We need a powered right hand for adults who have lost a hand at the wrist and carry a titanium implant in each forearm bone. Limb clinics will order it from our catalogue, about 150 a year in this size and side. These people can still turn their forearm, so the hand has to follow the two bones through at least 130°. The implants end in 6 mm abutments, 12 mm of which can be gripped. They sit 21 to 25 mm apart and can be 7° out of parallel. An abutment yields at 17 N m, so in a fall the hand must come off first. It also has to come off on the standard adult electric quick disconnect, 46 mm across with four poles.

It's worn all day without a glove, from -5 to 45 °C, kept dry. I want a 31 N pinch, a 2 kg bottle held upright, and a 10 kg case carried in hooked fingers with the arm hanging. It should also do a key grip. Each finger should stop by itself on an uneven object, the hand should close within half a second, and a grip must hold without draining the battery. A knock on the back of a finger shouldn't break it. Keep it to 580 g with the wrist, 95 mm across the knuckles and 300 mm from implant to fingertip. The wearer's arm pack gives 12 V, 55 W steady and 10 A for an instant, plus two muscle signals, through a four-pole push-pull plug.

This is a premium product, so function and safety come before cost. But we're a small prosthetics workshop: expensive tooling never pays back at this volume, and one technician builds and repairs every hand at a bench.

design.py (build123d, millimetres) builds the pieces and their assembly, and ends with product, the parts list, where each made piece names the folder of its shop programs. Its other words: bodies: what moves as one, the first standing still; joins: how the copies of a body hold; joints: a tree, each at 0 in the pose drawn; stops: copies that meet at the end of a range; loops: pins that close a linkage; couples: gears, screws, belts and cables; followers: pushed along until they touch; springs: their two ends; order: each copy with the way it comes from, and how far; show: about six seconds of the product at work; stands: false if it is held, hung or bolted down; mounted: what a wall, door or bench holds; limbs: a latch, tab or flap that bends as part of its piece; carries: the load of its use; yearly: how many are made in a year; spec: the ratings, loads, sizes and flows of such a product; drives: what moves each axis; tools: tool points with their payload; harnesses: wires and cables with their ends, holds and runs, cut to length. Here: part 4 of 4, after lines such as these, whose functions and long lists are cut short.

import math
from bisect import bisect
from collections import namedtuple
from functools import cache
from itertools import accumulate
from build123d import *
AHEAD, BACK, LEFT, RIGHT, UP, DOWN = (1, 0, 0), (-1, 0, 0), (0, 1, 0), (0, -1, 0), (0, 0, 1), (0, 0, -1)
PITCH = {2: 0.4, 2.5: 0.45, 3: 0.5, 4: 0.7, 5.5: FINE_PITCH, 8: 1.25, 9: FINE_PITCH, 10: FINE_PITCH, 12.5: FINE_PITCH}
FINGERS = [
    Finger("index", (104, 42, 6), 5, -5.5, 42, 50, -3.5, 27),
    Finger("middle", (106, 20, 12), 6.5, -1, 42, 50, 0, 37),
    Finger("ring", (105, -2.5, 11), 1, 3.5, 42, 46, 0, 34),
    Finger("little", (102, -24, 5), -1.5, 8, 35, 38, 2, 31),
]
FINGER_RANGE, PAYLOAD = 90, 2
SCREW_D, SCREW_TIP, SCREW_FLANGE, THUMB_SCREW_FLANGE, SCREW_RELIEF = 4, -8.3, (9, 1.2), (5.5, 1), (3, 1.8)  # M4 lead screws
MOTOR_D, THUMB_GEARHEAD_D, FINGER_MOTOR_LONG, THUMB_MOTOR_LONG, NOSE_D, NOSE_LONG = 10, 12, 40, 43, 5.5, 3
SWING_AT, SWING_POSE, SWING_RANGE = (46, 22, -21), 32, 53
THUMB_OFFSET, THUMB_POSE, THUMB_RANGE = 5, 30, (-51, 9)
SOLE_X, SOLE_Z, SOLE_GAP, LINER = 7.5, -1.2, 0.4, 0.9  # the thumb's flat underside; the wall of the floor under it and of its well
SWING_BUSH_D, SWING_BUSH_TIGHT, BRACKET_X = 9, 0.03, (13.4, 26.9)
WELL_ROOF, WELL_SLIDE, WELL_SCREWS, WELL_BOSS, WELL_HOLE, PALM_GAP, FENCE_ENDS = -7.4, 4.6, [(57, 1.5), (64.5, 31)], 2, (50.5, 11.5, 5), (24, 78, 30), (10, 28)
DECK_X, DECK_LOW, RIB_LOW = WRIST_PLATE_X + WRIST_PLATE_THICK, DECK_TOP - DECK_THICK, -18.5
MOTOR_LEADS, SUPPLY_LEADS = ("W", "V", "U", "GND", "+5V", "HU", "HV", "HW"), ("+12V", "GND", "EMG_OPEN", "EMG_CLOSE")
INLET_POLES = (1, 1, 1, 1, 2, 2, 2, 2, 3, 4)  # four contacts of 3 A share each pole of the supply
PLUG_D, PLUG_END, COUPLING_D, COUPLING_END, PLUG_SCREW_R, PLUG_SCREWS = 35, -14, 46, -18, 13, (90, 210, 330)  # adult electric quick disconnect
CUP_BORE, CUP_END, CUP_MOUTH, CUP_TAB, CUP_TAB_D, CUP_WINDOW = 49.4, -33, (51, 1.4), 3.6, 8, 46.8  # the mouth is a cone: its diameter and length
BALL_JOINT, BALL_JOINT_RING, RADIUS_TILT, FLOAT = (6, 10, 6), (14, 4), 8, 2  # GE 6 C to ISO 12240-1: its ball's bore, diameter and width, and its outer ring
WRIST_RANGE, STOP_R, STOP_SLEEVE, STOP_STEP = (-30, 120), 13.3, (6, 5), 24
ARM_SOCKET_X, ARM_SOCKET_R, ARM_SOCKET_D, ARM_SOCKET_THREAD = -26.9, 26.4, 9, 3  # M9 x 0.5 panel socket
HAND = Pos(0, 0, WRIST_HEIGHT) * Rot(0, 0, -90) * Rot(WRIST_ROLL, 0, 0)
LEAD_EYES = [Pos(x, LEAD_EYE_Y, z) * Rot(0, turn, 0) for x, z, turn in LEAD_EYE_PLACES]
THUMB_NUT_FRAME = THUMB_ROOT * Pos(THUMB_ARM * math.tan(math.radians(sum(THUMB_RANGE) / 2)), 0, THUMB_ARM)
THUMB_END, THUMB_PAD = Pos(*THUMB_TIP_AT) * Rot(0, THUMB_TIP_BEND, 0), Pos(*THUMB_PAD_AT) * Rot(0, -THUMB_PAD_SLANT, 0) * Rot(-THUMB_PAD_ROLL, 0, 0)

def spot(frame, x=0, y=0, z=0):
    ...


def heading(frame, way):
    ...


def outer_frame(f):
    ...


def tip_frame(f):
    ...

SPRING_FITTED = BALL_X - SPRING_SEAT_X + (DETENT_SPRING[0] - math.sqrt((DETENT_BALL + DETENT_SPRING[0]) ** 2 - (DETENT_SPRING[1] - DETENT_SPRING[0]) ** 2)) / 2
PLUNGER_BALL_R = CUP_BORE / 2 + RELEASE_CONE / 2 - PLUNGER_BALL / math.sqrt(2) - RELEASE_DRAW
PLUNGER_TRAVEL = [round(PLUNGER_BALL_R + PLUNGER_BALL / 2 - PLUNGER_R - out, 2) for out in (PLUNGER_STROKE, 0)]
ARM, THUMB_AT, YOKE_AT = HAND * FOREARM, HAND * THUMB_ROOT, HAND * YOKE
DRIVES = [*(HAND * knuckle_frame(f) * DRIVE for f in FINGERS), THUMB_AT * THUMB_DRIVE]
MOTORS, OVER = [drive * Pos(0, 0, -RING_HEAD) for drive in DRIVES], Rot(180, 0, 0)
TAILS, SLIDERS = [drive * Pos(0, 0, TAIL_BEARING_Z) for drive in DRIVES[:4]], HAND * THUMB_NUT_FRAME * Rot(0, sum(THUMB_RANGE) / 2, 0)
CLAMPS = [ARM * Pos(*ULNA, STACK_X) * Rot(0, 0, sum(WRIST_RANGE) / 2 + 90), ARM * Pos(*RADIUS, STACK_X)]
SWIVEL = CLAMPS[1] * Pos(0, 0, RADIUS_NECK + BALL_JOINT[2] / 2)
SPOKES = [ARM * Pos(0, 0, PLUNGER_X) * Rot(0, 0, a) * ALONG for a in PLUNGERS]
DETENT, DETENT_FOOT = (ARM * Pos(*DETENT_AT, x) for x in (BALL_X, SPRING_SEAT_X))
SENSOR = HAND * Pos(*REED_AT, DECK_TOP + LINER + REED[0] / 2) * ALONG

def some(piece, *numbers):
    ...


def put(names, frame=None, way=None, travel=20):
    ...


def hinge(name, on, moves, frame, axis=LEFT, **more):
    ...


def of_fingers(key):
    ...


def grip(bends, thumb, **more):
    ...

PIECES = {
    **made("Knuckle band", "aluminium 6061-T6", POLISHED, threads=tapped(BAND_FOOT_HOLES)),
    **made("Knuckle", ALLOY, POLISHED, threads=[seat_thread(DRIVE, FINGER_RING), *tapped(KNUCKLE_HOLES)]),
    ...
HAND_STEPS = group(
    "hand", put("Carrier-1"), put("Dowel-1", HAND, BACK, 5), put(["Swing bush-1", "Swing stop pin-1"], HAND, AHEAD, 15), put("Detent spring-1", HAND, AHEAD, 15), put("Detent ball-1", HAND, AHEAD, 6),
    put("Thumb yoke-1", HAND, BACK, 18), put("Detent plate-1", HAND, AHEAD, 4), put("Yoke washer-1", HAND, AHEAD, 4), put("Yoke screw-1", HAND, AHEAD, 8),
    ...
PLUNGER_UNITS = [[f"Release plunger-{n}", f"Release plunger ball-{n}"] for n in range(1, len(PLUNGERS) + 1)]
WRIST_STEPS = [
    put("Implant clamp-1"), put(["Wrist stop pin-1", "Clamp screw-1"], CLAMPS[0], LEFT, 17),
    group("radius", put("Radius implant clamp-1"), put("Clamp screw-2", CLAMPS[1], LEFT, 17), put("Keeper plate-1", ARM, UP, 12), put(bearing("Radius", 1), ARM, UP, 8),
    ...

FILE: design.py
# Rails: 12 V from the battery on the arm, 4.6 A with all five motors at their rated 0.9 A and 9 A with all at their limits, by the arm socket and the disconnect to J6, where it is fused.
# VDRIVE is that rail behind the switch Q2, which the power key closes, and which a second press, a long stall or the watchdog opens to cut all drives.
# 5 V, 0.1 A from a step-down module feeds the two controllers and the Hall sensors.
# Index, middle, ring and little motors: the drivers U1, U3, U5 and U7 (limit 1.5 A); thumb motor: U9 (limit 3 A); each by eight leads to J1 to J5, whose contacts bear 3 A.
# The limits are reached for 0.2 s as a grip tightens. Then the screws lock themselves: no brakes.
# The two skin electrodes come by the supply's way to the grip controller, and the swing sensor by J7: it chooses between the opposed and the lateral grips.
LEAD_COLOURS, SUPPLY_COLOURS = ("orange", "brown", "yellow", "black", "red", "green", "blue", "grey"), ("red", "black", "white", "blue")
FINGER_LEADS = [(33, (15, 28, 7)), (28, (14, 11, 11)), (28, (13.5, -2.5, 10.5)), (33, (12.8, -15.5, 7.5))]  # free length, and the crown of the loop


def led_by(frame, *points):
    return [list(spot(frame, *point)) for point in points]


def end(on, by, frame, at, out, row=LEFT, **more):
    return {"on": on, "by": by, "at": spot(frame, *at), "out": heading(frame, out), "row": heading(frame, row), **more}


def hold(frame, at, along, **how):
    return {**how, "at": spot(frame, *at), "along": heading(frame, along)}


def socket(n):
    return {"board": "Controller board-1", "ref": f"J{n}", "after": "Controller board-1", "keyed": "a paint mark of its own on each plug and socket"}


def motor_wires(n):
    return [[net if net in ("GND", "+5V") else f"{net}{n}", f"motor.{pin}", f"board.{pin}", f"AWG{26 if pin < 4 and n == 5 else 28} flex {colour}", 0.9 if pin < 4 else 0.01]
            for pin, (net, colour) in enumerate(zip(MOTOR_LEADS, LEAD_COLOURS), 1)]


def supply_wires(a, b, poles, gauge):
    return [[SUPPLY_LEADS[pole - 1], f"{a}.{pin}", f"{b}.{pin}", f"AWG{gauge if pole < 3 else 26} PTFE {SUPPLY_COLOURS[pole - 1]}", 4.6 / poles.count(pole) if pole < 3 else 0.001] for pin, pole in enumerate(poles, 1)]


HARNESSES = [
    *({"name": f"{f.name.title()} motor leads", "after": "Controller board-1", "wires": motor_wires(n),
       "ends": {"motor": end(f"Finger motor-{n}", "lead", MOTORS[n - 1], (0, 0, -FINGER_MOTOR_LONG), DOWN, pitch=0.8), "board": socket(n)},
       "runs": [["motor", long, *led_by(HAND, crown), "board"]]} for n, (f, (long, crown)) in enumerate(zip(FINGERS, FINGER_LEADS), 1)),
    {"name": "Thumb motor leads", "after": "Thumb motor-1", "wires": motor_wires(5),
     "ends": {"motor": end("Thumb motor-1", "lead", MOTORS[4], (0, 0, -THUMB_MOTOR_LONG), DOWN, AHEAD, pitch=0.9), "board": socket(5) | {"fitted_in_place": True}},
     "holds": {**{name: hold(THUMB_AT * eye, (0, 0, 0), AHEAD, by="Inner thumb shell-1", after="Inner thumb shell-1") for name, eye in zip(("side", "root"), LEAD_EYES)},
               "palm": hold(MOTORS[1], (0, 6.6, -19), UP, tie="Finger motor-2", after="@fingers")},
     "runs": [["motor", 76, *led_by(THUMB_AT, (69, 3.6, 9.5), (60, 7.2, 8), (40, 7.2, 7.5), (24, 7.8, 6.8), (15, 8.8, 8.2)), "side", 14, "root",
               74, *led_by(HAND, (47, 11.5, -21), (*WELL_HOLE[:2], -12), (*WELL_HOLE[:2], -6.5), (45, 13.5, -2.8), (38, 17.5, -1)), "palm",
               48, *led_by(HAND, (54, 23, 7), (59, 32, 8.5), (59, 41, 12.5)), "board"]]},
    {"name": "Swing sensor leads", "after": "Swing sensor-1", "wires": [[net, f"sensor.{pin}", f"board.{pin}", "AWG30 flex black", 0.001] for pin, net in enumerate(("OPPOSED", "GND"), 1)],
     "ends": {"sensor": end("Swing sensor-1", "lead", SENSOR, (0, 0, 0), DOWN, pitch=0.8), "board": socket(7)},
     "holds": {"roof": hold(HAND, (45, 22, WELL_ROOF + LINER + 0.7), LEFT, by="glue", on="Thumb well-1")},
     "runs": [["sensor", 25, *led_by(HAND, (40.5, 4, -6.5), (43, 10, -5.5)), "roof", 39, *led_by(HAND, (48, 27, 1), (49, 32, 8.5), (49.5, 39, 12)), "board"]]},
    {"name": "Supply leads", "after": "Controller board-1", "wires": supply_wires("plug", "board", INLET_POLES, 26),
     "ends": {"plug": end("Disconnect plug-1", "lead", HAND, (DECK_X - 0.5, 0, 0), AHEAD, pitch=0.9), "board": socket(6)},
     "runs": [["plug", 70, *led_by(HAND, (10.5, -1, 6), (11.5, -2.5, 17), (22, -2.5, 21.6), (36, 0, 21.7)), "board"]]},
    {"name": "Wrist leads", "after": "Cup screw-4", "wires": supply_wires("socket", "coupling", (1, 2, 3, 4), 20),
     "ends": {"socket": end("Arm socket-1", "solder", HAND, (ARM_SOCKET_X, 0, ARM_SOCKET_THREAD - ARM_SOCKET_R), UP, pitch=1.4),
              "coupling": end("Disconnect coupling-1", "lead", HAND, (COUPLING_END - 2.3, 0, 3), DOWN, pitch=1.4)},
     "runs": [["socket", 30, *led_by(HAND, (-22, 0, -11)), "coupling"]]},
]

product = {
    "name": "Prosthetic robotic hand",
    "yearly": 150,  # in this size and side
    "pieces": PIECES,
    "bodies": {
        "ulna": ["Implant clamp-1", "Wrist stop pin-1", "Clamp screw-1", "Spindle circlip-1", *some("Wrist bearing inner ring", 1, 2)],
        "wrist housing": ["Wrist housing-1", *some("Wrist bearing outer ring", 1, 2), "Bearing spacer-1", "Keeper plate-1", *some("Keeper screw", 1, 2), *some("Stop sleeve", 1, 2), *some("Stop screw", 1, 2),
                          *(unit[0] for unit in PLUNGER_UNITS)],
        **{f"release ball {n}": unit[1:] for n, unit in enumerate(PLUNGER_UNITS, 1)},
        "palm": ["Carrier-1", "Knuckle band-1", "Wrist plate-1", "Release cup-1", *some("Release seat", 1, 2, 3, 4), "Arm socket-1", *some("Cup screw", 1, 2, 3, 4),
                 "Disconnect coupling-1", "Disconnect plug-1", *some("Disconnect screw", 1, 2, 3), "Spur screw-1",
                 *some("Carrier screw", 1, 2), *some("Dowel", 1, 2, 3), "Swing stop pin-1", *some("Band screw", 1, 2, 3, 4), "Swing bush-1", "Detent spring-1", *some("Board post", 1, 2, 3), "Controller board-1",
                 *some("Standoff", 1, 2, 3), "Palm base-1", "Side pad-1", "Back cover-1", "Power button-1", "Palm cover-1", "Thumb well-1", "Swing sensor-1", *some("Cover screw", *range(1, 12)), *of_fingers("palm")],
        "radius seat": ["Radius bearing outer ring-1"],
        "radius": ["Radius implant clamp-1", "Radius bearing inner ring-1", "Clamp screw-2", "Spindle washer-1", "Spindle screw-1"],
        **dict(of_fingers("bodies")),
        "thumb yoke": ["Thumb yoke-1", "Pivot pin-13", "Pivot screw-13", "Detent plate-1", "Yoke washer-1", "Yoke screw-1", "Thumb root cover-1", "Swing magnet-1", "Thumb screw-5"],
        "detent ball": ["Detent ball-1"],
        "thumb": ["Thumb housing-1", *some("Pivot bush", 17, 18), "Thumb motor-1", "Thumb motor ring-1", "Thumb thrust bearing outer ring-1", "Tail bush-1", "Thumb buffer ring-1", "Inner thumb shell-1", "Outer thumb shell-1",
                  *some("Thumb screw", 1, 2, 3, 4), "Thumb neck screw-1", "Thumb tip-1"],
        "thumb lead screw": ["Thumb lead screw-1", "Thumb motor shaft-1", "Thumb thrust bearing inner ring-1"],
        "thumb nut": ["Thumb nut-1"], "thumb slider": ["Slider-1"], "thumb second slider": ["Slider-2"],
    },
    # Every fastening thread in metal takes medium thread lock, the motors' noses a weak one; the lead screws, sliders, bushes and detent are greased.
    # The three locating dowels (m6, with retaining compound) and the journals of bearings (k5) are drawn at their nominal size
    "joins": [
        *of_fingers("joins"),
        *([part, "Implant clamp-1", "press"] for part in ("Wrist stop pin-1", *some("Wrist bearing inner ring", 1, 2))),
        *([part, "Carrier-1", "press"] for part in ("Dowel-1", "Swing stop pin-1", "Swing bush-1")), *([part, "Knuckle band-1", "press"] for part in some("Dowel", 2, 3)),
        *([part, "Thumb housing-1", "press"] for part in some("Pivot bush", 17, 18)), ["Thumb thrust bearing inner ring-1", "Thumb lead screw-1", "press"],
        *([seat, "Release cup-1", "press"] for seat in some("Release seat", 1, 2, 3, 4)), ["Spindle circlip-1", "Implant clamp-1", "snap"],
        ["Swing magnet-1", "Thumb root cover-1", "glue"], ["Swing sensor-1", "Thumb well-1", "glue"],
        ["Thumb tip-1", "Inner thumb shell-1", "glue"], ["Side pad-1", "Palm base-1", "glue"], ["Power button-1", "Back cover-1", "glue"],
    ],
    "joints": [
        hinge("wrist", "ulna", "wrist housing", CLAMPS[0], UP, range=WRIST_RANGE, holds_by="load"),  # it has no brake: the wearer's forearm turns and holds it by the radius
        hinge("radius float", "wrist housing", "radius seat", SWIVEL, AHEAD, type="slide", range=[-FLOAT, FLOAT], holds_by="load"),  # it also floats 2 along the arm either way
        hinge("radius swivel", "radius seat", "radius", SWIVEL, UP, type="ball", range=[-RADIUS_TILT, RADIUS_TILT], holds_by="load"),
        hinge("release", "wrist housing", "palm", ARM * Pos(0, 0, CUP_END), UP, type="slide", range=[0, 10], comes_out=True, holds_by=["Release plunger ball-1", "Release seat-1"]),
        *(hinge(f"plunger {n}", "wrist housing", f"release ball {n}", spoke * Pos(0, 0, PLUNGER_BALL_R), DOWN, type="slide", range=PLUNGER_TRAVEL) for n, spoke in enumerate(SPOKES, 1)),
        *of_fingers("joints"),
        hinge("thumb swing", "palm", "thumb yoke", YOKE_AT * Pos(sum(BRACKET_X) / 2, 0, 0), BACK, range=[0, SWING_RANGE], holds_by=["Detent ball-1", "Detent plate-1"]),
        hinge("detent", "palm", "detent ball", DETENT, DOWN, type="slide", range=[0, 1.4]),
        hinge("thumb bend", "thumb yoke", "thumb", THUMB_AT, range=THUMB_RANGE),
        hinge("thumb stroke", "thumb", "thumb nut", HAND * THUMB_NUT_FRAME, BACK, type="slide"),
        *(hinge(f"thumb {which}slide", "thumb yoke", f"thumb {which}slider", SLIDERS, UP, type="slide") for which in ("", "second ")),
        hinge("thumb screw", "thumb", "thumb lead screw", DRIVES[4], UP),
    ],
    "stops": [{"joint": "wrist", "at": at, "between": ["Wrist stop pin-1", f"Stop sleeve-{n}"]} for n, at in enumerate(WRIST_RANGE, 1)]
    + [{"joint": "thumb swing", "at": at, "between": ["Detent plate-1", "Swing stop pin-1"]} for at in (0, SWING_RANGE)]
    + [{"joint": "radius float", "at": at, "between": ["Radius bearing outer ring-1", "Wrist housing-1"]} for at in (-FLOAT, FLOAT)]
    + [{"joint": "release", "at": 0, "between": ["Release cup-1", "Wrist housing-1"]}]
    + [{"joint": "thumb bend", "at": THUMB_RANGE[0], "between": ["Thumb housing-1", "Thumb yoke-1"]}, *of_fingers("stops")],
    "limbs": of_fingers("limbs"),
    "loops": [*of_fingers("loops"), *({"between": [f"thumb {which}slider", "thumb nut"], "at": spot(SLIDERS), "axis": heading(SLIDERS, LEFT)} for which in ("", "second "))],
    "couples": [*of_fingers("couples"), {"follows": "thumb screw", "drive": "thumb stroke", "ratio": -360 / PITCH[SCREW_D], "between": ["Thumb lead screw-1", "Thumb nut-1"]}],
    "followers": [*of_fingers("followers"), {"joint": "detent", "between": ["Detent ball-1", "Detent plate-1"], "toward": -1},
                  *({"joint": f"plunger {n}", "between": [unit[1], f"Release seat-{n}", "Release cup-1"], "toward": -1} for n, unit in enumerate(PLUNGER_UNITS, 1))],
    "springs": [*of_fingers("springs"), {"copy": "Detent spring-1", "from": ["palm", spot(DETENT_FOOT)], "to": ["detent ball", spot(DETENT_FOOT, z=SPRING_FITTED)]}],
    "drives": [*of_fingers("drives"), {"joint": "thumb bend", "by": ["Thumb motor-1", "Thumb motor shaft-1"], "rated": 0.7, "peak": 2.5, "speed": 190}],
    # The middle of the grip, and each finger's share of that load
    "tools": [{"on": "Knuckle band-1", "at": spot(HAND, 100, 10, -35), "payload_kg": PAYLOAD},
              *({"on": f"{f.name.title()} outer finger shell-1", "at": spot(HAND * outer_frame(f), f.outer / 2, 0, -6), "payload_kg": PAYLOAD / len(FINGERS)} for f in FINGERS)],
    "harnesses": HARNESSES,
    "order": [*WRIST_STEPS, HAND_STEPS, put("@hand", HAND, AHEAD, 18)],
    "show": [
        {"move": grip((0, 0, 0, 0), THUMB_RANGE[0]), "seconds": 0.7},
        {"move": {"thumb swing": SWING_RANGE}, "seconds": 0.6},
        {"move": grip((45, 46.5, 70, 75), -3.5), "seconds": 0.8},
        {"move": {"wrist": 95}, "seconds": 1},
        {"move": grip((0, 0, 0, 0), -28, thumb_swing=0), "seconds": 0.8},
        {"move": grip((58, 68, 74, 78), 5), "seconds": 0.8},
        {"move": {"wrist": WRIST_RANGE[0]}, "seconds": 1},
        {"move": grip([f.bend for f in FINGERS], 0, wrist=0), "seconds": 0.8},
    ],
    "carries": [{"on": some("Inner finger shell", 1, 2, 3), "newtons": 100, "way": heading(HAND, AHEAD)}],  # a 10 kg case that hangs in the hook of the fingers
    "stands": False,
    "mounted": ["Implant clamp-1"],  # on the ulna's abutment; the second clamp sits on the radius's, which moves
    "spec": {"grams": 580, "volts": 12, "watts": 55, "use": "held", "celsius": [-5, 45],  # it is worn on the arm
             "loads": [{"on": on, "newtons": 31, "way": heading(frame, UP), "at": spot(frame, *at)}
                       for on, frame, at in (("Thumb tip-1", THUMB_AT * THUMB_END * THUMB_PAD, (0, 0, 0)), ("Finger pad-1", HAND * outer_frame(FINGERS[0]) * tip_frame(FINGERS[0]), (13, 0, -4)))]},
}
